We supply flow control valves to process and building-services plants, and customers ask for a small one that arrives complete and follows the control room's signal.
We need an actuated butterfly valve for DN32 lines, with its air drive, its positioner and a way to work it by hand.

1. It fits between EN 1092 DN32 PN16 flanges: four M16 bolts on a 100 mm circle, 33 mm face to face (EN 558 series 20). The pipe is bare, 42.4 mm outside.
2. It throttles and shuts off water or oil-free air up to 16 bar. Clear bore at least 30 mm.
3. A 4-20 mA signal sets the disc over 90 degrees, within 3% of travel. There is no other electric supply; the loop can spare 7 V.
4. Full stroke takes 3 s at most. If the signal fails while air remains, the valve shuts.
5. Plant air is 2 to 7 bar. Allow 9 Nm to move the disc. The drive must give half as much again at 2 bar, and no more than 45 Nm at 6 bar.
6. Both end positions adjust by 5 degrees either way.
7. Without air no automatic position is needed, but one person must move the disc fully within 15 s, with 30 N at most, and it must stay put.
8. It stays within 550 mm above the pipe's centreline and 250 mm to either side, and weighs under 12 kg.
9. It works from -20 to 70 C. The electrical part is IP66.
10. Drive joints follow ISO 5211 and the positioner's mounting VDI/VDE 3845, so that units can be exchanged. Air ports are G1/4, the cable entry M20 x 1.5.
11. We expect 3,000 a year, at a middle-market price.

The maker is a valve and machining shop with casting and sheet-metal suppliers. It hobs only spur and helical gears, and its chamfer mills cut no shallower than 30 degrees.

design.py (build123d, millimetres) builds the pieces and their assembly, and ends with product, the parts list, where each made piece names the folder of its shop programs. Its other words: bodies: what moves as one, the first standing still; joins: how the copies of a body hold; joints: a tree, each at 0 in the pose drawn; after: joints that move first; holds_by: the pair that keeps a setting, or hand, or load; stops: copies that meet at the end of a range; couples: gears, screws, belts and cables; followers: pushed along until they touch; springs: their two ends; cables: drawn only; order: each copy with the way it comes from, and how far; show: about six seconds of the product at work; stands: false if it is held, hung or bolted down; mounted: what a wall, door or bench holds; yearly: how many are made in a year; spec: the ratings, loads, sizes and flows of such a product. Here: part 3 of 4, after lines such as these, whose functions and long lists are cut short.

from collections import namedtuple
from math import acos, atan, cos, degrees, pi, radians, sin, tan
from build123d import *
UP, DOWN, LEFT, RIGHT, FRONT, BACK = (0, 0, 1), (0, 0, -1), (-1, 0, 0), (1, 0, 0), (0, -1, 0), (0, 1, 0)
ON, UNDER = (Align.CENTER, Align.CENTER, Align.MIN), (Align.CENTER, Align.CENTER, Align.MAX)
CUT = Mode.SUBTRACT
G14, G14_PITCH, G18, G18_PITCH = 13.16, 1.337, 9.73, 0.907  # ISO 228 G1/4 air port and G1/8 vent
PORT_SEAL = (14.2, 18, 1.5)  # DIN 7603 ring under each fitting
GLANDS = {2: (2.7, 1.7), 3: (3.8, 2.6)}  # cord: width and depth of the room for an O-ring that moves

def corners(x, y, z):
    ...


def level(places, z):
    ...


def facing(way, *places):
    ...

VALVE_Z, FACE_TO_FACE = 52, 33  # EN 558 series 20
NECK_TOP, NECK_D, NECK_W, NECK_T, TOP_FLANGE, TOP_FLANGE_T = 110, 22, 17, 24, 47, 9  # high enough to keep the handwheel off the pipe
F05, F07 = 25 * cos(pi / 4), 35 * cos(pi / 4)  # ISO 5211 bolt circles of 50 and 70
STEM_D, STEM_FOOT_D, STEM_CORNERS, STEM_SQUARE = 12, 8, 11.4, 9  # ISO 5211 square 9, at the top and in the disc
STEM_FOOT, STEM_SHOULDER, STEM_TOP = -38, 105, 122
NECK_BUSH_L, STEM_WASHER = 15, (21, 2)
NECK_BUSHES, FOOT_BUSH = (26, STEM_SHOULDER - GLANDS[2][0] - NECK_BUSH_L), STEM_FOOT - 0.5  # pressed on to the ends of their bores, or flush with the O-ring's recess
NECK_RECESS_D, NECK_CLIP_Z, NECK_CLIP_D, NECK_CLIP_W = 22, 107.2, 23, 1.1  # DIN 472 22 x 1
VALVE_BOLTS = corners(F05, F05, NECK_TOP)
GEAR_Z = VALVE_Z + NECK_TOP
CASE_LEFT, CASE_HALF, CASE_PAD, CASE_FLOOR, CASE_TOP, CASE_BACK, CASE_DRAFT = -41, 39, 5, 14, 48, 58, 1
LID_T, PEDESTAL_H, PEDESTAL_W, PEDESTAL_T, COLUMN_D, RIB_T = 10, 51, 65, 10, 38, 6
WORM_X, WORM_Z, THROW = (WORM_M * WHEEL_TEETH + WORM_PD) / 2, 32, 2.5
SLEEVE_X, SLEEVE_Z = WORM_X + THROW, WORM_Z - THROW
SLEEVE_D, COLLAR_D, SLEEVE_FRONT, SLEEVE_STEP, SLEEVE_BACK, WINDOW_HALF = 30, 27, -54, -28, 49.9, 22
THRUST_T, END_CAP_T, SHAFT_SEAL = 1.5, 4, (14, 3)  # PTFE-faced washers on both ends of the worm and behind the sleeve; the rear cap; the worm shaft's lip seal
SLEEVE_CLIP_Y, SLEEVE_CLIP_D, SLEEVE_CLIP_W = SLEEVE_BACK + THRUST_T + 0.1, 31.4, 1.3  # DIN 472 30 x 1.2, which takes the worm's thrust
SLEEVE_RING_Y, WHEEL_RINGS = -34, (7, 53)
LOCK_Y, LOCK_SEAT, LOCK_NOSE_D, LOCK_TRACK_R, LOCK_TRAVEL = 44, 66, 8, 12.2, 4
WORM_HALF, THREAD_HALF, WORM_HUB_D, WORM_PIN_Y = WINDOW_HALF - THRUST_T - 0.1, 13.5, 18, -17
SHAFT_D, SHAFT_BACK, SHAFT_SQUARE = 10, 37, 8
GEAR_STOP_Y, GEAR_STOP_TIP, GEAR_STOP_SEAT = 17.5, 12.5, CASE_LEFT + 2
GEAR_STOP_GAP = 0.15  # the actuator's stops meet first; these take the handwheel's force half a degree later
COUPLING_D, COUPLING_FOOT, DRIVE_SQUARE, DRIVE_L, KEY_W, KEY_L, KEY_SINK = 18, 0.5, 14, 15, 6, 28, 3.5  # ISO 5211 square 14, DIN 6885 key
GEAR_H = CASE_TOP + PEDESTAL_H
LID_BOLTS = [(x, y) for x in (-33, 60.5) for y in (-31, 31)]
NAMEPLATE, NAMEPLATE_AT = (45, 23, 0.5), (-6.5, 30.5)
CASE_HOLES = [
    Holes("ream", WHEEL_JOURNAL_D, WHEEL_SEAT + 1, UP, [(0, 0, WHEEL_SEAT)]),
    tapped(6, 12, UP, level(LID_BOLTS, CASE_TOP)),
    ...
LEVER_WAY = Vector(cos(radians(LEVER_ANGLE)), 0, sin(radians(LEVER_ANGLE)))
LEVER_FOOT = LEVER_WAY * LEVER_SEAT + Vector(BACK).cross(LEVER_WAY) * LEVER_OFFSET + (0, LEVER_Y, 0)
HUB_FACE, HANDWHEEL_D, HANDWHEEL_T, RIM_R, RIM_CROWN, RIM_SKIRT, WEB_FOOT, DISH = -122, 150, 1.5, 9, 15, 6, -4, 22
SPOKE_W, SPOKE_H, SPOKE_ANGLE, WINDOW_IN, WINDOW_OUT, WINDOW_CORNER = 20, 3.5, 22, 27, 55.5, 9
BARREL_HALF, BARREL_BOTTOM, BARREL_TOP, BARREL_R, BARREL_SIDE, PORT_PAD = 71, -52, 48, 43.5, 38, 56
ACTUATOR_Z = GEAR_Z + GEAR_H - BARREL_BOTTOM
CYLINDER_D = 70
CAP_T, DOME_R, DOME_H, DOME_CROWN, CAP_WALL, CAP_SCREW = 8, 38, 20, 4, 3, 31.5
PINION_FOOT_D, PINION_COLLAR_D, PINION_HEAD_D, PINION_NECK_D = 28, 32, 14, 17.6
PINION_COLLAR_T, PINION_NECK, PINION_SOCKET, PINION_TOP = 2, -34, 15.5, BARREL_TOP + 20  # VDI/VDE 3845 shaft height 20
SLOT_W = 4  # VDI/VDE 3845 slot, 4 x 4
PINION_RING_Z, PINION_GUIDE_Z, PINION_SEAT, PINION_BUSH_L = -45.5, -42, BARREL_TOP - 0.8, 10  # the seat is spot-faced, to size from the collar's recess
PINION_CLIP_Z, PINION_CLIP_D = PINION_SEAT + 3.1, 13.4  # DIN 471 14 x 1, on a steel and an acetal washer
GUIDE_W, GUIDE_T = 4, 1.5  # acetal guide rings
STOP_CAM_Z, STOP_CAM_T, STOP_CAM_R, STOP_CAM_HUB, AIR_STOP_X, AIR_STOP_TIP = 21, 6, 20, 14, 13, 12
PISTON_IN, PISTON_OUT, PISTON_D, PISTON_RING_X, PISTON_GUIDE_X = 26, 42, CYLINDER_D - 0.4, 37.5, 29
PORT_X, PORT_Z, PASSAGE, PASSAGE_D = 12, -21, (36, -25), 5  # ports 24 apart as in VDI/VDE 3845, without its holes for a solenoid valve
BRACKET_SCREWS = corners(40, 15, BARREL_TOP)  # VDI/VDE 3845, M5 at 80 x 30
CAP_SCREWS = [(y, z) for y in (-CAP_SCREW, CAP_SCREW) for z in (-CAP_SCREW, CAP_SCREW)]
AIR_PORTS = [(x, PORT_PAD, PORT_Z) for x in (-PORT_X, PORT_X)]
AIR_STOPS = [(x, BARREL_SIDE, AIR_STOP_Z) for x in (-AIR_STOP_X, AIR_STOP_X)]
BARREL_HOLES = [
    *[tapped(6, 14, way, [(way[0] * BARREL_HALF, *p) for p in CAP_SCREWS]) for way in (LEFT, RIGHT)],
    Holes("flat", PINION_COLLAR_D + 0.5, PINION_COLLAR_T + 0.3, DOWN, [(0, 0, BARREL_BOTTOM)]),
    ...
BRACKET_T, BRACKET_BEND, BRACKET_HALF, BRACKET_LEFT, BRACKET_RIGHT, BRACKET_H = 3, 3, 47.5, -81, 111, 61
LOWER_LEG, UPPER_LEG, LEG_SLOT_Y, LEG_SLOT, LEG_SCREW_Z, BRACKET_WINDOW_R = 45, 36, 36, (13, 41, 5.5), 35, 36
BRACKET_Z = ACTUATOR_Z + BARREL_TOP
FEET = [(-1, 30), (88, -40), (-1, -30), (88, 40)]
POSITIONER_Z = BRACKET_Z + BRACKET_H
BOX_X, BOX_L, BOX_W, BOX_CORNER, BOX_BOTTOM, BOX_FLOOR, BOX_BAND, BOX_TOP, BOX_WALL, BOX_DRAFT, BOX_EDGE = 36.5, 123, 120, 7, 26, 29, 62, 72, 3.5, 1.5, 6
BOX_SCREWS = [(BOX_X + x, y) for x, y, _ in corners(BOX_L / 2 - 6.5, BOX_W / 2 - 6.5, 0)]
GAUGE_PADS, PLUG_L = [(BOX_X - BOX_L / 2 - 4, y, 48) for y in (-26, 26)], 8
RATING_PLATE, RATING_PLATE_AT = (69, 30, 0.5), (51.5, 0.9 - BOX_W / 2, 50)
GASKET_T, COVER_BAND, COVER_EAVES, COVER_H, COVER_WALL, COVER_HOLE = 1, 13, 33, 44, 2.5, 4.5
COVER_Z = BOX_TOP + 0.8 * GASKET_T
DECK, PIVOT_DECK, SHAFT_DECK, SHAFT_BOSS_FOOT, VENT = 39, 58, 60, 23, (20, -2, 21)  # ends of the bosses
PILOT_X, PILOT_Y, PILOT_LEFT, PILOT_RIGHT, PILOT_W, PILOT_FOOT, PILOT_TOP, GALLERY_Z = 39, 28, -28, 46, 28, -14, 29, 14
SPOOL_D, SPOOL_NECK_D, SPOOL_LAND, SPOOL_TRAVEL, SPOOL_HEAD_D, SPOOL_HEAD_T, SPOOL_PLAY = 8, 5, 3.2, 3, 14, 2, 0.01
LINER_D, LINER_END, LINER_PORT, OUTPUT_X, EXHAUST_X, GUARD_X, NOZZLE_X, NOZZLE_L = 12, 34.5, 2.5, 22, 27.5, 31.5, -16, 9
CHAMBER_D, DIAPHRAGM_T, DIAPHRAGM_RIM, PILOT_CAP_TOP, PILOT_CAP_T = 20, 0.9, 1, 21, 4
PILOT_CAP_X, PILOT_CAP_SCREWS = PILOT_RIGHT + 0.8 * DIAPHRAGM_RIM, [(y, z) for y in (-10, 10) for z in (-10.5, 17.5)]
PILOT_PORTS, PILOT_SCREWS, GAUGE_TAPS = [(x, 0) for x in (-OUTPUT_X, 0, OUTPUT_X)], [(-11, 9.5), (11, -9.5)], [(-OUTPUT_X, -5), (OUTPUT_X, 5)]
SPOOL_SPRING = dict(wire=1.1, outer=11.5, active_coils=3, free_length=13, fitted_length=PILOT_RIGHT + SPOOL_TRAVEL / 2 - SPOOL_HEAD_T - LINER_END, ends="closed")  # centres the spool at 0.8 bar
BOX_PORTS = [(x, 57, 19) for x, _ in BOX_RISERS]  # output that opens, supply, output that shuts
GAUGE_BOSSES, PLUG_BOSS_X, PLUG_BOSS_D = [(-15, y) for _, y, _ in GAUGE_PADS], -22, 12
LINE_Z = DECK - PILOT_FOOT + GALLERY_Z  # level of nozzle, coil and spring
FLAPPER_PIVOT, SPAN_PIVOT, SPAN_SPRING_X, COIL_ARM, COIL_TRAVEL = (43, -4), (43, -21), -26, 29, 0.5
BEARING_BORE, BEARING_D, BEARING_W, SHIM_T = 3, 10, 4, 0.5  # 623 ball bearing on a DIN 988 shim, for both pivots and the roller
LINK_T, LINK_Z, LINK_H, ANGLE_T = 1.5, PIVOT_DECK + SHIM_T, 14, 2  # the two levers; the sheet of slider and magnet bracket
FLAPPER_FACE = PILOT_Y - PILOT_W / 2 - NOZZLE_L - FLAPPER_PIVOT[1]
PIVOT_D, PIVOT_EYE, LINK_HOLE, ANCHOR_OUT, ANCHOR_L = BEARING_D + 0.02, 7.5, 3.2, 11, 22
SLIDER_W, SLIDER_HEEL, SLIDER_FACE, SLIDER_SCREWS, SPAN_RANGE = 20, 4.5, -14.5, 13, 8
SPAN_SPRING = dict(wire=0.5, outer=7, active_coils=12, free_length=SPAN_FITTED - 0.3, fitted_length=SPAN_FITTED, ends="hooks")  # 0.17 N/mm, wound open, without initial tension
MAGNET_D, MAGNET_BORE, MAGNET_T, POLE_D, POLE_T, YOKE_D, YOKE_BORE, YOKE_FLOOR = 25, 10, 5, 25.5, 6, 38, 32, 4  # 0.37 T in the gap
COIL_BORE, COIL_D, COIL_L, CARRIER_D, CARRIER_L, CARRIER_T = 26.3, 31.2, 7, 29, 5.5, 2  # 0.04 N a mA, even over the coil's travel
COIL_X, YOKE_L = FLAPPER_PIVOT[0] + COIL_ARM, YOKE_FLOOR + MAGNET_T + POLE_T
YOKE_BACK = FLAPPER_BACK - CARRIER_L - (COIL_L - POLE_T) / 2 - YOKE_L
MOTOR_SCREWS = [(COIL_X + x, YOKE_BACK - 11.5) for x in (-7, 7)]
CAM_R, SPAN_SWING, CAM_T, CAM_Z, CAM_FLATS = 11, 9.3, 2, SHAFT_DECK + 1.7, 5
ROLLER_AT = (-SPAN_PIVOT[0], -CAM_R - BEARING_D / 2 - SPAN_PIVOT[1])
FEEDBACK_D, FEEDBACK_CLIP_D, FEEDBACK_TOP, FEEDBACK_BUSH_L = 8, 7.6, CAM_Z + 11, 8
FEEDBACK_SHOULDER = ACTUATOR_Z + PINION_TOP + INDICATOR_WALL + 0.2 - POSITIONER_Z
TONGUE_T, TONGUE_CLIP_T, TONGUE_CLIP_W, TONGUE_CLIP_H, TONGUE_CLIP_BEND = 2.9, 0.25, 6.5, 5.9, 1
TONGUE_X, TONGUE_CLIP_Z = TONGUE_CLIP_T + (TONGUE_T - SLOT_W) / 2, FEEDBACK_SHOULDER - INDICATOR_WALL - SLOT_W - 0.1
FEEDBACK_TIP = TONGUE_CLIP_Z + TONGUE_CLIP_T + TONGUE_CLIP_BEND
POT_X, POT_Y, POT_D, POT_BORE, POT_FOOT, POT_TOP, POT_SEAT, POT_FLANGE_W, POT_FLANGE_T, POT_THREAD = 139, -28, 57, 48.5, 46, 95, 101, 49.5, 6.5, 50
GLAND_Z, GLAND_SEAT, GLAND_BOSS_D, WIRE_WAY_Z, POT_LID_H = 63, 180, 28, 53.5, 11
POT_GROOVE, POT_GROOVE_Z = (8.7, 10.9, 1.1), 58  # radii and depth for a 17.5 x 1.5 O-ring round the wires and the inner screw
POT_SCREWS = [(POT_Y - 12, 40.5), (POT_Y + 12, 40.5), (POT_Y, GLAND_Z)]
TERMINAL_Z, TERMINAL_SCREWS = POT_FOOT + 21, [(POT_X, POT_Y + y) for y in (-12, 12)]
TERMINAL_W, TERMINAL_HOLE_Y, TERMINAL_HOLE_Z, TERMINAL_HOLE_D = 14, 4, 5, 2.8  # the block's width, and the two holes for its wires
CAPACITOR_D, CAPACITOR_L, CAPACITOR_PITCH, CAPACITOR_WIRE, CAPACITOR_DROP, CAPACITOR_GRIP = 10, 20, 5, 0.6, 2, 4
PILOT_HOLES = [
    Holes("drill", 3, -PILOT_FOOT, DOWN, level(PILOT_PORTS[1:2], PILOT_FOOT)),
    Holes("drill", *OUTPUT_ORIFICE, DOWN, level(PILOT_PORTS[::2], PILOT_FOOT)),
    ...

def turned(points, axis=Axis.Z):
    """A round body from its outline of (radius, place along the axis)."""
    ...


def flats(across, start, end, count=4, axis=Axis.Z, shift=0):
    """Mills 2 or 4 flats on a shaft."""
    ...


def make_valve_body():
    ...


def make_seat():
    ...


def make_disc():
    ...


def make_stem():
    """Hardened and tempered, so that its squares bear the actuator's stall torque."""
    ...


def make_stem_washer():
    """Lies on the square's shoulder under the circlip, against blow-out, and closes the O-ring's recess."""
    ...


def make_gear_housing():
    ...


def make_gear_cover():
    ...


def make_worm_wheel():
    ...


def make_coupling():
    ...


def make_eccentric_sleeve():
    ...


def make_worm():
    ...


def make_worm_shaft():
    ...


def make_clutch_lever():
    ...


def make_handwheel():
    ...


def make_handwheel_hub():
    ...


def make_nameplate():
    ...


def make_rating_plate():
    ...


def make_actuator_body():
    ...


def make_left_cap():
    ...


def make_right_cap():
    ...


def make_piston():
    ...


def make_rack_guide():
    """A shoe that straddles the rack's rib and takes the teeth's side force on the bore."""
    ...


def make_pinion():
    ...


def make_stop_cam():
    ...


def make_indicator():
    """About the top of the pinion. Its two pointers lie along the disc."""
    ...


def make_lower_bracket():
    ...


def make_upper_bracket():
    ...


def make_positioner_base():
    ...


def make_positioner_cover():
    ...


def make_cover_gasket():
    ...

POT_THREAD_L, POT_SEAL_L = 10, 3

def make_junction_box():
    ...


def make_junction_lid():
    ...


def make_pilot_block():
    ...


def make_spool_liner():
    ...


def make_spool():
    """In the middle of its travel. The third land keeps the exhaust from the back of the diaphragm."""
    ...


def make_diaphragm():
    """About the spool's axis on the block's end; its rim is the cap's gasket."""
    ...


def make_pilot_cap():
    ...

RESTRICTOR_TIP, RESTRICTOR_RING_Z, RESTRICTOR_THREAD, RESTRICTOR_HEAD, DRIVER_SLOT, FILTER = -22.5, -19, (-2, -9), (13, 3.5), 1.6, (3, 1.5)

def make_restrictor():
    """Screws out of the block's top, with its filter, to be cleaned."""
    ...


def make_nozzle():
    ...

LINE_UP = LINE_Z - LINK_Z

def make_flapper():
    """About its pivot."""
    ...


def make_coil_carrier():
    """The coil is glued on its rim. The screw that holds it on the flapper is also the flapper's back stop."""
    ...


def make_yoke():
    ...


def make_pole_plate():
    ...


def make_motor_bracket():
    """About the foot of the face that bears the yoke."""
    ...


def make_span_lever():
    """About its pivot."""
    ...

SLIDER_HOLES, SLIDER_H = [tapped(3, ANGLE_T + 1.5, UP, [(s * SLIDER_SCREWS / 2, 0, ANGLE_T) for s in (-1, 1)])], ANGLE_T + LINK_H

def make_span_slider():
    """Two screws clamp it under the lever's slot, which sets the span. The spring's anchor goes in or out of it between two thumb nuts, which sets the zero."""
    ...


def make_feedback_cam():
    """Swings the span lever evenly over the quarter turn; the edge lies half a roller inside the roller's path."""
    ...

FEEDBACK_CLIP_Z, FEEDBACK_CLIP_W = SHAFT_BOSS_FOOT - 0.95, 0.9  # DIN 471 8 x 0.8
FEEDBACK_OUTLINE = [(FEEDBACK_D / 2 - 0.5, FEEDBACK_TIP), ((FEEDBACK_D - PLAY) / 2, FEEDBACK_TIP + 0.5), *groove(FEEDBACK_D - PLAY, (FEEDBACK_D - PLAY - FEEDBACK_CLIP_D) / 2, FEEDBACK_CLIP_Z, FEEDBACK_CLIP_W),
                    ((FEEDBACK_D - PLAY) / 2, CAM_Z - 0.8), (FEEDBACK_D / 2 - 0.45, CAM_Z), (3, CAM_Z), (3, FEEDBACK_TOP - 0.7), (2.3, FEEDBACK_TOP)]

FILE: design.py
def make_feedback_shaft():
    with BuildPart() as shaft:
        add(turned([(0, FEEDBACK_TIP), *FEEDBACK_OUTLINE, (0, FEEDBACK_TOP)]))
        flats(TONGUE_T, FEEDBACK_TIP, FEEDBACK_SHOULDER, 2, shift=TONGUE_X)
        flats(CAM_FLATS, CAM_Z, FEEDBACK_TOP, 2)
    return shaft.part


def tongue_clip_line():
    """The middle of the strip: a flat leg, and a bowed one that presses the tongue over to it in the pinion's slot."""
    t, wall, tongue = TONGUE_CLIP_T, (SLOT_W - TONGUE_CLIP_T) / 2, TONGUE_X + (TONGUE_T + TONGUE_CLIP_T) / 2
    with BuildLine(mode=Mode.PRIVATE) as line:
        FilletPolyline((0.15 - wall, TONGUE_CLIP_H), (-wall, t / 2), (tongue, t / 2), (wall + 0.03, TONGUE_CLIP_H / 2), (tongue - 0.15, TONGUE_CLIP_H), radius=TONGUE_CLIP_BEND + t / 2)
    return line.wire()


def make_tongue_clip():
    with BuildPart() as clip:
        with BuildSketch(Plane.XZ):
            trace(tongue_clip_line().edges(), TONGUE_CLIP_T)
        extrude(amount=TONGUE_CLIP_W / 2, both=True)
    return clip.part


def make_span_spring():
    return ring(SPAN_SPRING["outer"] - 2 * SPAN_SPRING["wire"], SPAN_SPRING["outer"], SPAN_SPRING["fitted_length"])

def make_spool_spring():
    return ring(SPOOL_SPRING["outer"] - 2 * SPOOL_SPRING["wire"], SPOOL_SPRING["outer"], SPOOL_SPRING["fitted_length"])


# Bought parts

CAP_HEAD, HEX_HEAD, NUT = {3: (5.5, 2.5), 4: (7, 3), 5: (8.5, 4), 6: (10, 5)}, {5: (8, 3.5), 6: (10, 4), 8: (13, 5.3)}, {3: (5.5, 2.4), 6: (10, 5.2), 8: (13, 6.8)}


def ring(bore, d, height, gap=0):
    with BuildPart(mode=Mode.PRIVATE) as part:
        Cylinder(d / 2, height, align=ON)
        Hole(bore / 2)
        if gap:
            Box(gap, d, 2 * height, align=(Align.CENTER, Align.MAX, Align.CENTER), mode=CUT)
    return part.part


def o_ring(bore, cord):
    return Torus((bore + cord) / 2, cord / 2)


def hexagon(af, height):
    with BuildPart(mode=Mode.PRIVATE) as part:
        with BuildSketch():
            RegularPolygon(af / 2, 6, major_radius=False)
        extrude(amount=height)
        add(turned([(0, 0), (0.49 * af, 0), (0.6 * af, 0.07 * af), (0.6 * af, height - 0.07 * af), (0.49 * af, height), (0, height)]), mode=Mode.INTERSECT)
    return part.part


def shank(d, length):
    return turned([(0, 0), (d / 2, 0), (d / 2, 0.6 - length), (d / 2 - 0.6, -length), (0, -length)])


def socket_screw(d, length, head=True):
    across, key = CAP_HEAD[d] if head else (0, d / 2)
    with BuildPart() as screw:
        add(shank(d, length))
        if head:
            add(turned([(0, 0), (across / 2, 0), (across / 2, 0.9 * d), (across / 2 - 0.1 * d, d), (0, d)]))
        with BuildSketch(Plane.XY.offset(d * head)):
            RegularPolygon(key / 2, 6, major_radius=False)
        extrude(amount=-0.55 * d, mode=CUT)
    return screw.part


def hex_bolt(d, length):
    return hexagon(*HEX_HEAD[d]) + shank(d, length)


def nut(d, height=None):
    return hexagon(NUT[d][0], height or NUT[d][1]) - Cylinder(d / 2, 3 * d)


def taper_plug(d):  # the 1:16 taper thread is drawn plain
    return socket_screw(d, PLUG_L, False)


def lock_nut(d, height):
    return nut(d) + ring(d, 0.94 * NUT[d][0], height)


def thumb_nut():
    return ring(3, 6, 3.9) + Pos(Z=3.9) * ring(3, 12, 3)


def make_anchor():
    """About the hole in its flat eye."""
    with BuildPart() as anchor:
        with Locations((0, 0, -2)):
            add(shank(3, ANCHOR_L - 2))
            Box(3, 1.2, 4, align=ON)
        with facing(BACK, (0, 0, 0)):
            Hole(0.75)
    return anchor.part


def make_silencer():
    return hexagon(13, 4) + shank(G18, 6) + turned([(0, 0), (5, 0), (4, 14, 1), (0, 14)]) - Cylinder(3, 22)


def make_fitting():
    with BuildPart() as fitting:
        add(hexagon(16, 5.5))
        add(shank(G14, 7))
        add(turned([(0, 0), (5.9, 0), (5.9, 16.5), (4, 16.5), (4, 17.6), (5, 17.6), (5, 19), (0, 19)]))
        with Locations((0, 0, 19)):
            CounterBoreHole(2.25, 3.1, 17)
    return fitting.part


def make_gauge_fitting():
    return hexagon(10, 4) + shank(5, 4) + Cylinder(4.9, 14.5, align=ON) + Cylinder(4, 16.7, align=ON) - Cylinder(1.25, 10) - Pos(Z=1.7) * Cylinder(2.1, 15, align=ON)


def make_gauge_elbow():
    with BuildPart() as elbow:
        add(hexagon(8, 4) + shank(5, 4))
        Cylinder(4, 12, align=ON)
        with facing(RIGHT, (0, 0, 12)):
            add(turned([(0, -5.25), (5.25, -5.25, 3), (5.25, 16.3), (4, 16.3), (4, 18.5), (2.1, 18.5), (2.1, 3.5), (1.3, 3.5), (1.3, -1.5), (0, -1.5)]))
        with Locations((0, 0, 12)):
            Cylinder(1.25, 17, align=UNDER, mode=CUT)
    return elbow.part


def make_gland():
    with BuildPart() as gland:
        add(shank(20, 9))
        add(hexagon(25, 6))
        add(turned([(0, 0), (10.6, 0), (10.6, 12), (12.3, 12), (12.3, 28, 4.5), (0, 28)]))
        add(Pos(Z=12) * hexagon(25, 11))
        Hole(6)
    return gland.part


def make_plunger_body():
    return hexagon(10, 5) + shank(LOCK_NOSE_D, 15) - Cylinder(2.03, 60)


def make_plunger_pin():  # the unit's own spring pushes it in
    return turned([(0, -19), (1.7, -19), (2, -18.7), (2, 5.3), (5.6, 5.3), (5.6, 11, 4), (9, 15, 1.5), (9, 22.3, 5), (0, 22.3)])


def make_key():
    with BuildPart() as key:
        with BuildSketch():
            SlotOverall(KEY_L, KEY_W)
        extrude(amount=KEY_W)
    return key.part


COIL_TAGS, TAG_L = [Vector(0, COIL_D / 2 - 0.5).rotate(Axis.Z, a) for a in (-10, -30)], 3
WIRE_D, WIRE_PITCH = 0.8, 2.4  # the coil's limp silicone leads


def make_force_coil():
    with BuildPart() as coil:
        add(ring(COIL_BORE, COIL_D, COIL_L))
        with Locations(*COIL_TAGS):
            Cylinder(WIRE_D / 2, TAG_L, align=UNDER)
    return coil.part


def make_wire_bush():
    with BuildPart() as bush:
        Cylinder(3.8, 24, align=ON)
        with GridLocations(WIRE_PITCH, 0, 2, 1):
            Hole(WIRE_D / 2)
    return bush.part


def make_terminal_block():
    with BuildPart() as block:
        Box(TERMINAL_W, 31, 3, align=ON)
        Box(TERMINAL_W, 16, 13, align=ON)
        with Locations(*[(x - POT_X, y - POT_Y, 3) for x, y in TERMINAL_SCREWS]):
            Hole(1.7)
        with facing(LEFT, *[(-TERMINAL_W / 2, y, TERMINAL_HOLE_Z) for y in (-TERMINAL_HOLE_Y, TERMINAL_HOLE_Y)]):
            Hole(TERMINAL_HOLE_D / 2)
        with Locations((0, 0, 13)), GridLocations(7, 2 * TERMINAL_HOLE_Y, 2, 2):
            Hole(2.2, 3)
    return block.part


def make_capacitor():  # it shares the coil's two terminals, and damps the flapper through the coil
    r, y, z = CAPACITOR_D / 2, CAPACITOR_PITCH / 2, -CAPACITOR_DROP
    with BuildPart() as capacitor:
        with BuildLine():
            FilletPolyline((0, y, 0), (0, y, z), (r - 2, TERMINAL_HOLE_Y, z), (r + CAPACITOR_GRIP, TERMINAL_HOLE_Y, z), radius=1)
        with BuildSketch():
            with Locations((0, y)):
                Circle(CAPACITOR_WIRE / 2)
        sweep()
        mirror(about=Plane.XZ)
        Cylinder(r, CAPACITOR_L, align=ON)
    return capacitor.part


def at(frame, place=(0, 0, 0), way=UP, spin=0):
    """A place in a frame, with the piece's z turned to the given way."""
    return frame * Plane(place, x_dir=RIGHT if abs(way[0]) < 1e-6 else BACK, z_dir=way).location * Rot(Z=spin)


VALVE, GEARBOX, ACTUATOR, POSITIONER = (Pos(Z=z) for z in (VALVE_Z, GEAR_Z, ACTUATOR_Z, POSITIONER_Z))
SLEEVE, WORM = GEARBOX * Pos(SLEEVE_X, 0, SLEEVE_Z), GEARBOX * Pos(WORM_X, 0, WORM_Z)
PILOT = POSITIONER * Pos(PILOT_X, PILOT_Y, DECK - PILOT_FOOT)
RESTRICTOR, YOKE = at(PILOT, (0, 0, PILOT_TOP)), at(POSITIONER, (COIL_X, YOKE_BACK, LINE_Z), BACK)
FLAPPER_SWING = degrees(atan(COIL_TRAVEL / (COIL_ARM + 1)))

FLAPPER = at(POSITIONER, (*FLAPPER_PIVOT, LINK_Z), spin=FLAPPER_SWING)  # without a signal it rests on its back stop
CARRIER = at(FLAPPER, (COIL_ARM, FLAPPER_FACE - LINK_T, LINE_UP), FRONT)
SLIDER = at(POSITIONER, (SPAN_PIVOT[0] + SPAN_SPRING_X, SPAN_PIVOT[1], LINK_Z - ANGLE_T))
ELBOWS = [at(PILOT, (*p, PILOT_TOP), spin=spin) for p, spin in zip(GAUGE_TAPS, (175, -90))]
PISTONS, ENDS = [ACTUATOR, ACTUATOR * Rot(Z=180)], (LEFT, RIGHT)
PLUNGER = at(GEARBOX, (LOCK_SEAT + 4, LOCK_Y, SLEEVE_Z), RIGHT)
ROLLER = POSITIONER * Pos(SPAN_PIVOT[0] + ROLLER_AT[0], SPAN_PIVOT[1] + ROLLER_AT[1], LINK_Z + LINK_T)
LEG_SCREWS = [((BRACKET_LEFT, -LEG_SLOT_Y, LEG_SCREW_Z), LEFT), ((BRACKET_RIGHT, LEG_SLOT_Y, LEG_SCREW_Z), RIGHT)]
PIVOTS = [at(POSITIONER, (*p, PIVOT_DECK)) for p in (SPAN_PIVOT, FLAPPER_PIVOT)]
SPAN_SPRING_FOOT = (SPAN_PIVOT[0] + SPAN_SPRING_X, SPAN_PIVOT[1] + SLIDER_FACE + ANGLE_T + ANCHOR_OUT, LINE_Z)
ANCHOR = at(POSITIONER, SPAN_SPRING_FOOT, BACK)
CAPACITOR_AT = (POT_X - (TERMINAL_W + CAPACITOR_D) / 2, POT_Y, TERMINAL_Z + TERMINAL_HOLE_Z + (TERMINAL_HOLE_D - CAPACITOR_WIRE) / 2 + CAPACITOR_DROP)
PLATE_LEAN = (0, -cos(radians(CASE_DRAFT)), -sin(radians(CASE_DRAFT)))

if __name__ == "__main__":
    piston, rack_guide, fitting = make_piston(), make_rack_guide(), make_fitting()
    shim, inner_ring, outer_ring = ring(BEARING_BORE, 6, SHIM_T), ring(BEARING_BORE, 5.2, BEARING_W), ring(6.2, BEARING_D, BEARING_W)
    assembly = Compound(children=[
        VALVE * make_valve_body(),  # Valve body-1
        VALVE * make_seat(),  # Seat-1
        VALVE * make_disc(),  # Disc-1
        VALVE * make_stem(),  # Stem-1
        at(VALVE, (0, 0, FOOT_BUSH)) * ring(STEM_FOOT_D, STEM_FOOT_D + 2, 12),  # Foot bush-1
        *[at(VALVE, (0, 0, z)) * ring(STEM_D, STEM_D + 2, NECK_BUSH_L) for z in NECK_BUSHES],  # Neck bush
        at(VALVE, (0, 0, STEM_SHOULDER - GLANDS[2][0] / 2)) * o_ring(STEM_D, 2),  # Stem O-ring-1
        at(VALVE, (0, 0, STEM_SHOULDER)) * make_stem_washer(),  # Stem washer-1
        at(VALVE, (0, 0, NECK_CLIP_Z)) * ring(18, NECK_CLIP_D, 1, 5),  # Stem circlip-1
        *[at(VALVE, p, DOWN) * hex_bolt(6, 16) for p in level(VALVE_BOLTS[:2], NECK_TOP - TOP_FLANGE_T)],  # Valve bolt
        GEARBOX * make_gear_housing(),  # Gear housing-1
        at(GEARBOX, (0, 0, CASE_TOP)) * make_gear_cover(),  # Gear cover-1
        *[at(GEARBOX, p) * hex_bolt(6, 20) for p in level(LID_BOLTS, CASE_TOP + LID_T)],  # Gear cover bolt
        GEARBOX * make_worm_wheel(),  # Worm wheel-1
        *[at(GEARBOX, (0, 0, z)) * o_ring(26, 2) for z in WHEEL_RINGS],  # Wheel O-ring
        GEARBOX * make_coupling(),  # Coupling-1
        at(GEARBOX, (COUPLING_D / 2 - KEY_SINK, 0, WORM_Z), RIGHT, 90) * make_key(),  # Key-1
        *[at(GEARBOX, (-GEAR_STOP_TIP - GEAR_STOP_GAP - 35, y, WORM_Z), LEFT) * socket_screw(8, 35, False) for y in (-GEAR_STOP_Y, GEAR_STOP_Y)],  # Gear stop screw
        *[at(GEARBOX, (GEAR_STOP_SEAT, y, WORM_Z), LEFT, 30) * nut(8) for y in (-GEAR_STOP_Y, GEAR_STOP_Y)],  # Gear stop nut
        SLEEVE * make_eccentric_sleeve(),  # Eccentric sleeve-1
        at(SLEEVE, (0, SLEEVE_RING_Y, 0), BACK) * o_ring(23, 2),  # Sleeve O-ring-1
        at(SLEEVE, (0, SLEEVE_BACK, 0), BACK) * ring(16, SLEEVE_D - 0.2, THRUST_T),  # Sleeve washer-1
        at(SLEEVE, (0, SLEEVE_CLIP_Y, 0), BACK) * ring(25.4, SLEEVE_CLIP_D, 1.2, 5.5),  # Sleeve circlip-1
        at(SLEEVE, (0, CASE_BACK, 0), FRONT) * (Cylinder(SLEEVE_D / 2 + 0.1, END_CAP_T, align=ON) - Pos(Z=1.5) * Cylinder(SLEEVE_D / 2 - 1.5, END_CAP_T, align=ON)),  # Rear cap-1
        at(WORM, (0, SLEEVE_FRONT, 0), BACK) * ring(SHAFT_D - 0.4, SHAFT_SEAL[0] + 0.2, SHAFT_SEAL[1]),  # Shaft seal-1
        *[at(WORM, (0, way[1] * WORM_HALF, 0), way) * ring(SHAFT_D + 0.2, 20, THRUST_T) for way in (BACK, FRONT)],  # Worm washer
        *[at(WORM, (0, y, 0), BACK) * ring(SHAFT_D, SHAFT_D + 2, 15) for y in (WINDOW_HALF + 0.5, -WINDOW_HALF - 15.5)],  # Shaft bush
        at(SLEEVE, LEVER_FOOT, tuple(LEVER_WAY)) * make_clutch_lever(),  # Clutch lever-1
        PLUNGER * make_plunger_body(),  # Index plunger body-1
        PLUNGER * make_plunger_pin(),  # Index plunger pin-1
        at(PLUNGER, (0, 0, -4)) * nut(8, 4),  # Plunger nut-1
        WORM * make_worm(),  # Worm-1
        WORM * make_worm_shaft(),  # Worm shaft-1
        at(WORM, (0, WORM_PIN_Y, -8), spin=90) * ring(1.8, 3, 16, 0.36),  # Worm pin-1
        at(WORM, (0, HUB_FACE, 0), FRONT, SPOKE_ANGLE) * make_handwheel(),  # Handwheel-1
        at(WORM, (0, HUB_FACE, 0), FRONT) * make_handwheel_hub(),  # Handwheel hub-1
        at(WORM, (0, HUB_FACE, 0), FRONT) * ring(5.3, 30, 1.5),  # Handwheel washer-1
        at(WORM, (0, HUB_FACE - 1.5, 0), FRONT) * hex_bolt(5, 12),  # Handwheel screw-1
        at(GEARBOX, (NAMEPLATE_AT[0], (CASE_TOP - NAMEPLATE_AT[1]) * tan(radians(CASE_DRAFT)) - CASE_HALF, NAMEPLATE_AT[1]), PLATE_LEAN) * make_nameplate(),  # Nameplate-1
        *[at(GEARBOX, p, DOWN) * hex_bolt(8, 20) for p in corners(F07, F07, GEAR_H - PEDESTAL_T)[:2]],  # Actuator bolt
        ACTUATOR * make_actuator_body(),  # Actuator body-1
        at(ACTUATOR, (-BARREL_HALF, 0, 0)) * make_left_cap(),  # Left cap-1
        at(ACTUATOR, (BARREL_HALF, 0, 0)) * make_right_cap(),  # Right cap-1
        *[at(ACTUATOR, (way[0] * (BARREL_HALF + 0.75), 0, 0), way) * o_ring(73, 2) for way in ENDS],  # Cap O-ring
        *[at(ACTUATOR, (way[0] * (BARREL_HALF + CAP_T), *p), way) * socket_screw(6, 20) for way in ENDS for p in CAP_SCREWS],  # Cap screw
        *[at(ACTUATOR, (way[0] * BARREL_HALF, *PASSAGE), way) * shank(PASSAGE_D + 1, 6) for way in ENDS],  # Passage plug
        *[place * piston for place in PISTONS],  # Piston
        *[at(place, (PISTON_RING_X, 0, 0), RIGHT) * o_ring(64, 3) for place in PISTONS],  # Piston O-ring
        *[at(place, (PISTON_GUIDE_X, 0, 0), RIGHT) * ring(CYLINDER_D - 2 * GUIDE_T - 0.06, CYLINDER_D - 0.06, GUIDE_W, 2) for place in PISTONS],  # Piston guide ring
        *[place * rack_guide for place in PISTONS],  # Rack guide
        ACTUATOR * make_pinion(),  # Pinion-1
        at(ACTUATOR, (0, 0, STOP_CAM_Z)) * make_stop_cam(),  # Stop cam-1
        at(ACTUATOR, (0, 0, PINION_RING_Z)) * o_ring(24.5, 2),  # Lower pinion O-ring-1
        at(ACTUATOR, (0, 0, PINION_SEAT - GLANDS[2][0] / 2)) * o_ring(PINION_HEAD_D, 2),  # Upper pinion O-ring-1
        at(ACTUATOR, (0, 0, PINION_GUIDE_Z)) * ring(PINION_FOOT_D - 2 * GUIDE_T - 0.06, PINION_FOOT_D - 0.06, GUIDE_W, 1),  # Pinion guide ring-1
        at(ACTUATOR, (0, 0, PINION_SEAT - GLANDS[2][0]), DOWN) * ring(PINION_HEAD_D, PINION_HEAD_D + 2, PINION_BUSH_L),  # Pinion bush-1
        at(ACTUATOR, (0, 0, PINION_SEAT)) * ring(14.2, 24, 2),  # Pinion washer-1
        at(ACTUATOR, (0, 0, PINION_SEAT + 2)) * ring(14.1, 20, 1),  # Pinion shim-1
        at(ACTUATOR, (0, 0, PINION_CLIP_Z)) * ring(PINION_CLIP_D, 17.6, 1, 3.3),  # Pinion circlip-1
        *[at(ACTUATOR, (x, AIR_STOP_TIP + 35, z), BACK) * socket_screw(8, 35, False) for x, _, z in AIR_STOPS],  # Air stop screw
        *[at(ACTUATOR, (x, y - 0.55, z), BACK) * o_ring(7.5, 1.5) for x, y, z in AIR_STOPS],  # Air stop O-ring
        *[at(ACTUATOR, p, BACK) * nut(8) for p in AIR_STOPS],  # Air stop nut
        *[at(ACTUATOR, p, BACK) * ring(*PORT_SEAL) for p in AIR_PORTS],  # Actuator port seal
        *[at(ACTUATOR, p, BACK) * Pos(Z=PORT_SEAL[2]) * fitting for p in AIR_PORTS],  # Actuator fitting
        at(ACTUATOR, (0, 0, PINION_TOP)) * make_indicator(),  # Indicator-1
        Pos(Z=BRACKET_Z) * make_lower_bracket(),  # Lower bracket-1
        *[at(ACTUATOR, p) * socket_screw(5, 12) for p in level(BRACKET_SCREWS, BARREL_TOP + BRACKET_T)],  # Bracket screw
        POSITIONER * make_upper_bracket(),  # Upper bracket-1
        *[at(Pos(Z=BRACKET_Z), p, way) * socket_screw(5, 12) for p, way in LEG_SCREWS],  # Leg screw
        *[at(POSITIONER, p, DOWN) * ring(8.1, 14.8, 2, 0.5) for p in level(FEET[:2], -BRACKET_T)],  # Spring washer
        *[at(POSITIONER, p, DOWN) * hex_bolt(8, 16) for p in level(FEET[:2], -BRACKET_T - 2)],  # Positioner bolt
        POSITIONER * make_positioner_base(),  # Positioner base-1
        at(POSITIONER, RATING_PLATE_AT, FRONT) * make_rating_plate(),  # Rating plate-1
        *[at(POSITIONER, p, LEFT) * taper_plug(8) for p in GAUGE_PADS],  # Gauge plug
        *[at(POSITIONER, p) * make_gauge_fitting() for p in level(GAUGE_BOSSES, PIVOT_DECK)],  # Gauge fitting
        *[place * make_gauge_elbow() for place in ELBOWS],  # Gauge elbow
        *[at(POSITIONER, p, BACK) * ring(*PORT_SEAL) for p in BOX_PORTS],  # Positioner port seal
        *[at(POSITIONER, p, BACK) * Pos(Z=PORT_SEAL[2]) * fitting for p in BOX_PORTS],  # Positioner fitting
        at(POSITIONER, (0, 0, BOX_TOP)) * make_cover_gasket(),  # Cover gasket-1
        at(POSITIONER, (0, 0, COVER_Z)) * make_positioner_cover(),  # Positioner cover-1
        *[at(POSITIONER, p) * socket_screw(4, 25) for p in level(BOX_SCREWS, COVER_Z + COVER_BAND)],  # Cover screw
        at(POSITIONER, VENT, DOWN) * make_silencer(),  # Silencer-1
        *[at(POSITIONER, (0, 0, z)) * ring(FEEDBACK_D, FEEDBACK_D + 2, FEEDBACK_BUSH_L) for z in (SHAFT_BOSS_FOOT, SHAFT_DECK - GLANDS[2][0] - FEEDBACK_BUSH_L)],  # Feedback bush
        at(POSITIONER, (0, 0, SHAFT_DECK - GLANDS[2][0] / 2)) * o_ring(FEEDBACK_D, 2),  # Feedback O-ring-1
        POSITIONER * make_feedback_shaft(),  # Feedback shaft-1
        at(POSITIONER, (0, 0, TONGUE_CLIP_Z)) * make_tongue_clip(),  # Tongue clip-1
        at(POSITIONER, (0, 0, FEEDBACK_CLIP_Z + 0.05)) * ring(FEEDBACK_CLIP_D, 11.4, 0.8, 2),  # Feedback circlip-1
        at(POSITIONER, (0, 0, SHAFT_DECK)) * ring(8.4, 16, 1.6),  # Thrust washer-1
        at(POSITIONER, (0, 0, CAM_Z)) * make_feedback_cam(),  # Feedback cam-1
        at(POSITIONER, (0, 0, CAM_Z + CAM_T)) * lock_nut(6, 7),  # Cam nut-1
        at(POSITIONER, (*SPAN_PIVOT, LINK_Z)) * make_span_lever(),  # Span lever-1
        SLIDER * make_span_slider(),  # Span slider-1
        *[at(SLIDER, (x, y, z + LINK_T)) * socket_screw(3, 5) for x, y, z in SLIDER_HOLES[0].places],  # Span screw
        FLAPPER * make_flapper(),  # Flapper-1
        *[place * shim for place in (*PIVOTS, ROLLER)],  # Bearing shim
        *[at(place, (0, 0, SHIM_T)) * inner_ring for place in (*PIVOTS, ROLLER)],  # Bearing inner ring

        *[at(place, (0, 0, SHIM_T)) * outer_ring for place in (*PIVOTS, ROLLER)],  # Bearing outer ring
        *[at(place, (0, 0, SHIM_T + BEARING_W)) * socket_screw(3, 10) for place in PIVOTS],  # Pivot screw
        at(ROLLER, (0, 0, SHIM_T + BEARING_W)) * socket_screw(3, 12),  # Roller screw-1
        at(ROLLER, (0, 0, -LINK_T), DOWN) * lock_nut(3, 4),  # Roller nut-1
        ANCHOR * make_anchor(),  # Spring anchor-1
        *[at(ANCHOR, (0, 0, z - ANCHOR_OUT), way) * thumb_nut() for z, way in ((0, UP), (-ANGLE_T, DOWN))],  # Zero nut
        ANCHOR * make_span_spring(),  # Span spring-1
        CARRIER * make_coil_carrier(),  # Coil carrier-1
        at(CARRIER, (0, 0, CARRIER_L)) * make_force_coil(),  # Force coil-1
        at(CARRIER, (0, 0, CARRIER_T)) * socket_screw(3, 12),  # Coil screw-1
        at(CARRIER, (0, 0, -LINK_T), DOWN) * lock_nut(3, 4),  # Coil nut-1
        YOKE * make_yoke(),  # Yoke-1
        at(YOKE, (0, 0, YOKE_FLOOR)) * ring(MAGNET_BORE, MAGNET_D, MAGNET_T),  # Magnet-1
        at(YOKE, (0, 0, YOKE_FLOOR + MAGNET_T)) * make_pole_plate(),  # Pole plate-1
        at(YOKE, (0, 0, -ANGLE_T), DOWN) * socket_screw(4, 16),  # Yoke screw-1
        at(POSITIONER, (COIL_X, YOKE_BACK, DECK)) * make_motor_bracket(),  # Motor bracket-1
        *[at(POSITIONER, p) * socket_screw(4, 8) for p in level(MOTOR_SCREWS, DECK + ANGLE_T)],  # Motor screw
        PILOT * make_pilot_block(),  # Pilot block-1
        PILOT * make_spool_liner(),  # Spool liner-1
        at(PILOT, (SPOOL_TRAVEL / 2, 0, 0)) * make_spool(),  # Spool-1
        at(PILOT, (LINER_END, 0, 0), RIGHT) * make_spool_spring(),  # Spool spring-1
        at(PILOT, (PILOT_RIGHT, 0, 0), RIGHT) * make_diaphragm(),  # Diaphragm-1
        at(PILOT, (PILOT_CAP_X, 0, 0), RIGHT) * make_pilot_cap(),  # Pilot cap-1
        *[at(PILOT, (PILOT_CAP_X + PILOT_CAP_T, *p), RIGHT) * socket_screw(3, 12) for p in PILOT_CAP_SCREWS],  # Pilot cap screw
        at(PILOT, (PILOT_LEFT, 0, GALLERY_Z), LEFT) * socket_screw(4, 5, False),  # Gallery plug-1
        RESTRICTOR * make_restrictor(),  # Restrictor-1
        at(RESTRICTOR, (0, 0, RESTRICTOR_TIP)) * Cylinder(FILTER[0] / 2, FILTER[1], align=ON),  # Filter-1
        at(RESTRICTOR, (0, 0, RESTRICTOR_RING_Z)) * o_ring(4, 1.2),  # Restrictor nose O-ring-1
        at(RESTRICTOR, (0, 0, -0.55)) * o_ring(7.5, 1.5),  # Restrictor head O-ring-1
        at(PILOT, (NOZZLE_X, -PILOT_W / 2, GALLERY_Z), FRONT) * make_nozzle(),  # Nozzle-1
        *[at(PILOT, p) * o_ring(5, 1.5) for p in level(PILOT_PORTS, PILOT_FOOT + 0.55)],  # Pilot O-ring
        *[at(PILOT, p) * socket_screw(4, 50) for p in level(PILOT_SCREWS, PILOT_TOP)],  # Pilot screw
        POSITIONER * make_junction_box(),  # Junction box-1
        at(POSITIONER, (POT_SEAT + 0.55, POT_Y, POT_GROOVE_Z), RIGHT) * o_ring(17.5, 1.5),  # Junction O-ring-1
        at(POSITIONER, (POT_SEAT - 7, POT_Y, WIRE_WAY_Z), RIGHT) * make_wire_bush(),  # Wire bush-1
        *[at(POSITIONER, (POT_SEAT + POT_FLANGE_T, *p), RIGHT) * socket_screw(5, 12) for p in POT_SCREWS],  # Junction screw
        at(POSITIONER, (POT_X, POT_Y, POT_TOP)) * make_junction_lid(),  # Junction lid-1
        at(POSITIONER, (POT_X, POT_Y, POT_TOP - 1.8)) * o_ring(47, 1.5),  # Lid O-ring-1
        at(POSITIONER, (POT_X, POT_Y, TERMINAL_Z)) * make_terminal_block(),  # Terminal block-1
        *[at(POSITIONER, p) * socket_screw(3, 8) for p in level(TERMINAL_SCREWS, TERMINAL_Z + 3)],  # Terminal screw
        at(POSITIONER, CAPACITOR_AT) * make_capacitor(),  # Damping capacitor-1
        at(POSITIONER, (GLAND_SEAT, POT_Y, GLAND_Z), RIGHT) * make_gland(),  # Cable gland-1
    ])


def made(name, material, finish, **more):
    return {name: {"folder": name.lower().replace(" ", "_"), "material": material, "finish": finish, **more}}


def bought(name, sold_as, finish=None, material=None, **more):
    return {name: {"bought": sold_as, **({"finish": finish} if finish else {}), **({"material": material} if material else {}), **more}}


def thread(male, d, pitch, start, end):
    return {"male": male, "d": d, "pitch": pitch, "from": list(start), "to": list(end)}


def threads(groups):
    return [thread(False, h.d, h.pitch, p, Vector(p) - Vector(h.way) * h.depth) for h in groups if h.kind == "tap" for p in h.places]


def copies(name, count):
    return [f"{name}-{k + 1}" for k in range(count)]


def put(names, way=None, travel=0, **more):
    return {"put": [names] if isinstance(names, str) else names, **({"from": list(way), "travel": travel} if way else {}), **more}


def world(frame, *place):
    return list((frame * Pos(*place)).position)


STEEL, STAINLESS, DIE_CAST, BLACK, RED = "steel C45", "stainless steel 316", "aluminium A380", "black paint", "#f0282a paint"
FITTING = dict(sold_as="push-in pneumatic fitting G1/4, 6 mm tube, straight, 10 bar", finish="nickel", material="brass", grams=21, threads=[thread(True, G14, G14_PITCH, (0, 0, 0), (0, 0, -7))])
SEAL = dict(sold_as="flat sealing ring DIN 7603 14 x 18 x 1.5, aluminium, for G 1/4", finish="aluminium", material="aluminium, annealed")
BUSH = dict(finish="tin-plated steel", material="mild steel strip with sintered bronze and PTFE lining")
CLIP = dict(finish="blackened spring steel", material="spring steel", flexible=True)
GUIDE = dict(finish="white plastic", material="acetal (POM)", flexible=True)
TUBE, TUBE_END = {"d": 6, "finish": "#6cbcf5 plastic"}, PORT_SEAL[2] + 19
BEARINGS = list(zip(copies("Bearing inner ring", 3), copies("Bearing outer ring", 3)))
GAUGE_FITTING = dict(finish="nickel", material="brass", grams=8, threads=[thread(True, 5, 0.8, (0, 0, 0), (0, 0, -4))])
COIL_WAY = CARRIER.z_axis.direction
SPAN_SPRING_TOP = (SPAN_SPRING_FOOT[0], SPAN_SPRING_FOOT[1] + SPAN_SPRING["fitted_length"], LINE_Z)

product = {
    "name": "DN32 butterfly control valve with air actuator, positioner and handwheel override",
    "yearly": 3000,
    "stands": False,
    "mounted": ["Valve body-1"],
    "pieces": {
        **made("Valve body", "aluminium A356", "#1f56b8 paint"),
        **made("Seat", "rubber EPDM", "black rubber"),
        **made("Disc", STAINLESS, "stainless steel"),
        **made("Stem", "stainless steel 420", "stainless steel"),
        **made("Stem washer", "stainless steel 304", "stainless steel"),
        **made("Gear housing", "cast iron", "#2a2a2c paint", threads=threads(CASE_HOLES)),
        **made("Gear cover", "cast iron", "#2a2a2c paint"),
        **made("Worm wheel", STEEL, "steel"),
        **made("Coupling", STEEL, "blackened steel"),
        **made("Eccentric sleeve", STEEL, "chrome"),
        **made("Clutch lever", "stainless steel 303", "stainless steel", threads=[thread(True, 5, 0.8, (0, 0, -1.6), (0, 0, -9))]),
        **made("Worm", STEEL, "steel"),
        **made("Worm shaft", "stainless steel 420", "stainless steel"),
        **made("Handwheel", "steel DC01", BLACK),
        **made("Handwheel hub", "mild steel S235", BLACK),
        **made("Nameplate", "stainless steel 304", "stainless steel"),
        **made("Actuator body", "aluminium 6063-T6", "#d2d3d4 anodised aluminium", threads=threads(BARREL_HOLES)),
        **made("Left cap", DIE_CAST, RED),
        **made("Right cap", DIE_CAST, RED),
        **made("Piston", DIE_CAST, "aluminium"),
        **made("Rack guide", "acetal (POM)", "white plastic"),
        **made("Pinion", STEEL, "nickel"),
        **made("Stop cam", STEEL, "nickel"),
        **made("Indicator", "ABS", "black plastic"),
        **made("Lower bracket", "mild steel S235", BLACK),
        **made("Upper bracket", "steel DC01", BLACK),
        **made("Positioner base", DIE_CAST, BLACK),
        **made("Positioner cover", DIE_CAST, BLACK),
        **made("Cover gasket", "rubber NBR", "black rubber"),
        **made("Rating plate", "aluminium 5052-H32", "white paint"),
        **made("Junction box", DIE_CAST, BLACK, threads=[thread(False, POT_THREAD, 1.5, (POT_X, POT_Y, POT_TOP - POT_SEAL_L), (POT_X, POT_Y, POT_TOP - POT_THREAD_L - 3))]),
        **made("Junction lid", DIE_CAST, BLACK, threads=[thread(True, POT_THREAD, 1.5, (0, 0, -POT_SEAL_L), (0, 0, -POT_THREAD_L))]),
        **made("Feedback shaft", "stainless steel 303", "stainless steel", threads=[thread(True, 6, 1, (0, 0, CAM_Z + CAM_T), (0, 0, FEEDBACK_TOP))]),
        **made("Tongue clip", "stainless spring steel 301", "stainless steel", flexible=True),
        **made("Feedback cam", "stainless steel 304", "stainless steel"),
        **made("Span lever", "stainless steel 304", "stainless steel"),
        **made("Span slider", "stainless steel 304", "stainless steel", threads=threads(SLIDER_HOLES)),
        **made("Flapper", "stainless steel 304", "stainless steel"),
        **made("Span spring", "stainless steel 304", "stainless steel"),
        **made("Coil carrier", "aluminium 6061-T6", "aluminium"),
        **made("Yoke", "free-cutting steel 11SMnPb30", "zinc steel"),
        **made("Pole plate", "free-cutting steel 11SMnPb30", "zinc steel"),
        **made("Motor bracket", "stainless steel 304", "stainless steel"),
        **made("Pilot block", "aluminium 6061-T6", "anodised aluminium", threads=threads(PILOT_HOLES)),
        **made("Pilot cap", "aluminium 6061-T6", "anodised aluminium"),
        **made("Diaphragm", "rubber NBR", "black rubber"),
        **made("Restrictor", "brass C360", "brass", threads=[thread(True, 8, 1, *[(0, 0, z) for z in RESTRICTOR_THREAD])]),
        **made("Spool liner", "stainless steel 420", "stainless steel"),
        **made("Spool", "stainless steel 420", "stainless steel"),
        **made("Spool spring", "stainless steel 304", "stainless steel"),
        **made("Nozzle", "stainless steel 303", "stainless steel", threads=[thread(True, 5, 0.8, (0, 0, -1.6), (0, 0, -6.5))]),
        **bought("Foot bush", "wrapped composite bush 8 x 10 x 12", **BUSH),
        **bought("Neck bush", "wrapped composite bush 12 x 14 x 15", **BUSH),
        **bought("Shaft bush", "wrapped composite bush 10 x 12 x 15", **BUSH),
        **bought("Feedback bush", "wrapped composite bush 8 x 10 x 8", **BUSH),
        **bought("Pinion bush", "wrapped composite bush 14 x 16 x 10", **BUSH),
        **bought("Worm washer", "composite thrust washer 10 x 20 x 1.5", **BUSH),
        **bought("Sleeve washer", "composite thrust washer 16 x 30 x 1.5", **BUSH),
        **bought("Shaft seal", "rotary shaft seal 10 x 14 x 3, type G, NBR", "black rubber", "rubber NBR"),
        **bought("Rear cap", "rubber-covered end cap 30 x 4 for a shaft bore, NBR", "black rubber", "rubber NBR"),
        **bought("Stem circlip", "internal retaining ring for a 22 mm bore, 1 thick, stainless", "stainless steel", "stainless spring steel 301", flexible=True),
        **bought("Sleeve circlip", "internal retaining ring for a 30 mm bore, 1.2 thick", **CLIP),
        **bought("Pinion circlip", "external retaining ring for a 14 mm shaft, 1 thick", **CLIP),
        **bought("Feedback circlip", "external retaining ring for an 8 mm shaft, 0.8 thick", **CLIP),
        **bought("Worm pin", "slotted spring pin ISO 8752 3 x 16, heavy duty, 6.32 kN", **CLIP),
        **bought("Piston guide ring", "slit acetal guide ring 70 x 67 x 4", **GUIDE),
        **bought("Pinion guide ring", "slit acetal guide ring 28 x 25 x 4", **GUIDE),
        **bought("Pinion washer", "acetal thrust washer 14.2 x 24 x 2", "white plastic", "acetal (POM)"),
        **bought("Pinion shim", "shim ring 14 x 20 x 1, steel, DIN 988", "steel", "spring steel"),
        **bought("Thrust washer", "ptfe washer M8, 8.4 x 16 x 1.6", "white plastic", "PTFE"),
        **bought("Handwheel washer", "penny washer M5, 30 x 1.5, zinc steel", "zinc steel", "zinc steel"),
        **bought("Spring washer", "spring lock washer M8, DIN 127 B, 8.1 x 14.8 x 2", "zinc steel", "spring steel"),
        **bought("Key", "parallel key DIN6885 A 6 x 6 x 28, steel C45", "bright steel", STEEL),
        **bought("Index plunger body", "index plunger M8x1, pin 4, travel 4, no rest position", "zinc steel", "zinc steel", grams=6, threads=[thread(True, LOCK_NOSE_D, 1, (0, 0, 0), (0, 0, -15))]),
        **bought("Index plunger pin", "index plunger M8x1, pin 4, travel 4, no rest position", "black", "steel pin, blackened, with a pa6 knob", grams=6),
        **bought("Stem O-ring", "ORING 12x2", "black rubber", "rubber EPDM"),
        **bought("Gauge plug", "taper screw plug DIN906 M8x1, steel, hexagon socket 4", "zinc steel", "mild steel S235", threads=[{**thread(True, 8, 1, (0, 0, 0), (0, 0, -PLUG_L)), "taper": "1:16"}]),
        **bought("Gauge fitting", "push-in pneumatic fitting M5, 4 mm tube, straight, 10 bar", **GAUGE_FITTING),
        **bought("Gauge elbow", "push-in elbow M5, 4 mm tube, swivelling, 10 bar", **GAUGE_FITTING),
        **bought("Filter", "sintered bronze filter disc 3 x 1.5, 40 micron", "bronze", "sintered bronze"),
        **bought("Actuator port seal", **SEAL),
        **bought("Positioner port seal", **SEAL),
        **bought("Passage plug", "rubber plug 6 x 6 for a 5 mm hole, NBR", "black rubber", "rubber NBR"),
        **bought("Wire bush", "two-hole rubber wire seal 7.6 x 24 for a 7 mm hole and 0.8 mm wires, EPDM", "black rubber", "rubber EPDM"),
        **bought("Actuator fitting", **FITTING),
        **bought("Positioner fitting", **FITTING),
        **bought("Cable gland", "cable gland M20 x 1.5, cable 6 to 12 mm, nylon, IP68", "#e4e6e4 plastic", "PA6", grams=13, threads=[thread(True, 20, 1.5, (0, 0, 0), (0, 0, -9))]),
        **bought("Force coil", "self-bonded air coil 26.3 x 31.2 x 7, 1220 turns of 0.1 mm copper, 240 ohm, 4-20 mA, 0.1 W", "copper", "copper", grams=8),
        **bought("Magnet", "ring magnet 25 x 10 x 5, magnetised along, neodymium", "nickel", "neodymium magnet", grams=15),
        **bought("Silencer", "sintered bronze exhaust silencer G1/8", "brass", "brass", grams=6, threads=[thread(True, G18, G18_PITCH, (0, 0, 0), (0, 0, -6))]),
        **bought("Spring anchor", "spring anchor M3 x 24 with a flat eye, stainless", "stainless steel", "stainless steel 304", threads=[thread(True, 3, 0.5, (0, 0, -2), (0, 0, -ANCHOR_L))]),
        **bought("Bearing shim", "shim ring 3 x 6 x 0.5, steel, DIN 988", "steel", "spring steel"),
        **bought("Terminal block", "terminal block, 2 poles, 2.5 mm2", "white plastic", "PA6", grams=6),
        **bought("Damping capacitor", "bipolar electrolytic capacitor 470 uF 16 V, 105 C, 10 x 20, leads 5 apart", "black plastic", "aluminium", grams=3),
        **{name: {"bought": size, "finish": "stainless steel"} for name, size in {
            "Valve bolt": "ISO4017 M6x16", "Gear stop screw": "ISO4026 M8x35", "Gear stop nut": "ISO4032 M8", "Cap screw": "ISO4762 M6x20",
            "Air stop screw": "ISO4026 M8x35", "Air stop nut": "ISO4032 M8", "Bracket screw": "ISO4762 M5x12", "Leg screw": "ISO4762 M5x12", "Cover screw": "ISO4762 M4x25", "Junction screw": "ISO4762 M5x12",
            "Cam nut": "ISO7040 M6", "Roller screw": "ISO4762 M3x12", "Roller nut": "ISO10511 M3", "Zero nut": "DIN466 M3", "Span screw": "ISO4762 M3x5", "Pivot screw": "ISO4762 M3x10",
            "Coil screw": "ISO4762 M3x12", "Coil nut": "ISO10511 M3", "Yoke screw": "ISO4762 M4x16", "Motor screw": "ISO4762 M4x8",
            "Pilot screw": "ISO4762 M4x50", "Pilot cap screw": "ISO4762 M3x12", "Gallery plug": "ISO4026 M4x5", "Terminal screw": "ISO4762 M3x8"}.items()},
        **{name: {"bought": size} for name, size in {
            "Gear cover bolt": "ISO4017 M6x20", "Actuator bolt": "ISO4017 M8x20", "Positioner bolt": "ISO4017 M8x16", "Handwheel screw": "ISO4017 M5x12", "Plunger nut": "ISO4035 M8x1",
            "Bearing inner ring": "BEARING 623", "Bearing outer ring": "BEARING 623", "Cap O-ring": "ORING 73x2", "Piston O-ring": "ORING 64x3", "Lower pinion O-ring": "ORING 24.5x2", "Upper pinion O-ring": "ORING 14x2",
            "Air stop O-ring": "ORING 7.5x1.5", "Pilot O-ring": "ORING 5x1.5", "Feedback O-ring": "ORING 8x2", "Junction O-ring": "ORING 17.5x1.5", "Lid O-ring": "ORING 47x1.5",
            "Wheel O-ring": "ORING 26x2", "Sleeve O-ring": "ORING 23x2", "Restrictor nose O-ring": "ORING 4x1.2", "Restrictor head O-ring": "ORING 7.5x1.5"}.items()},
    },
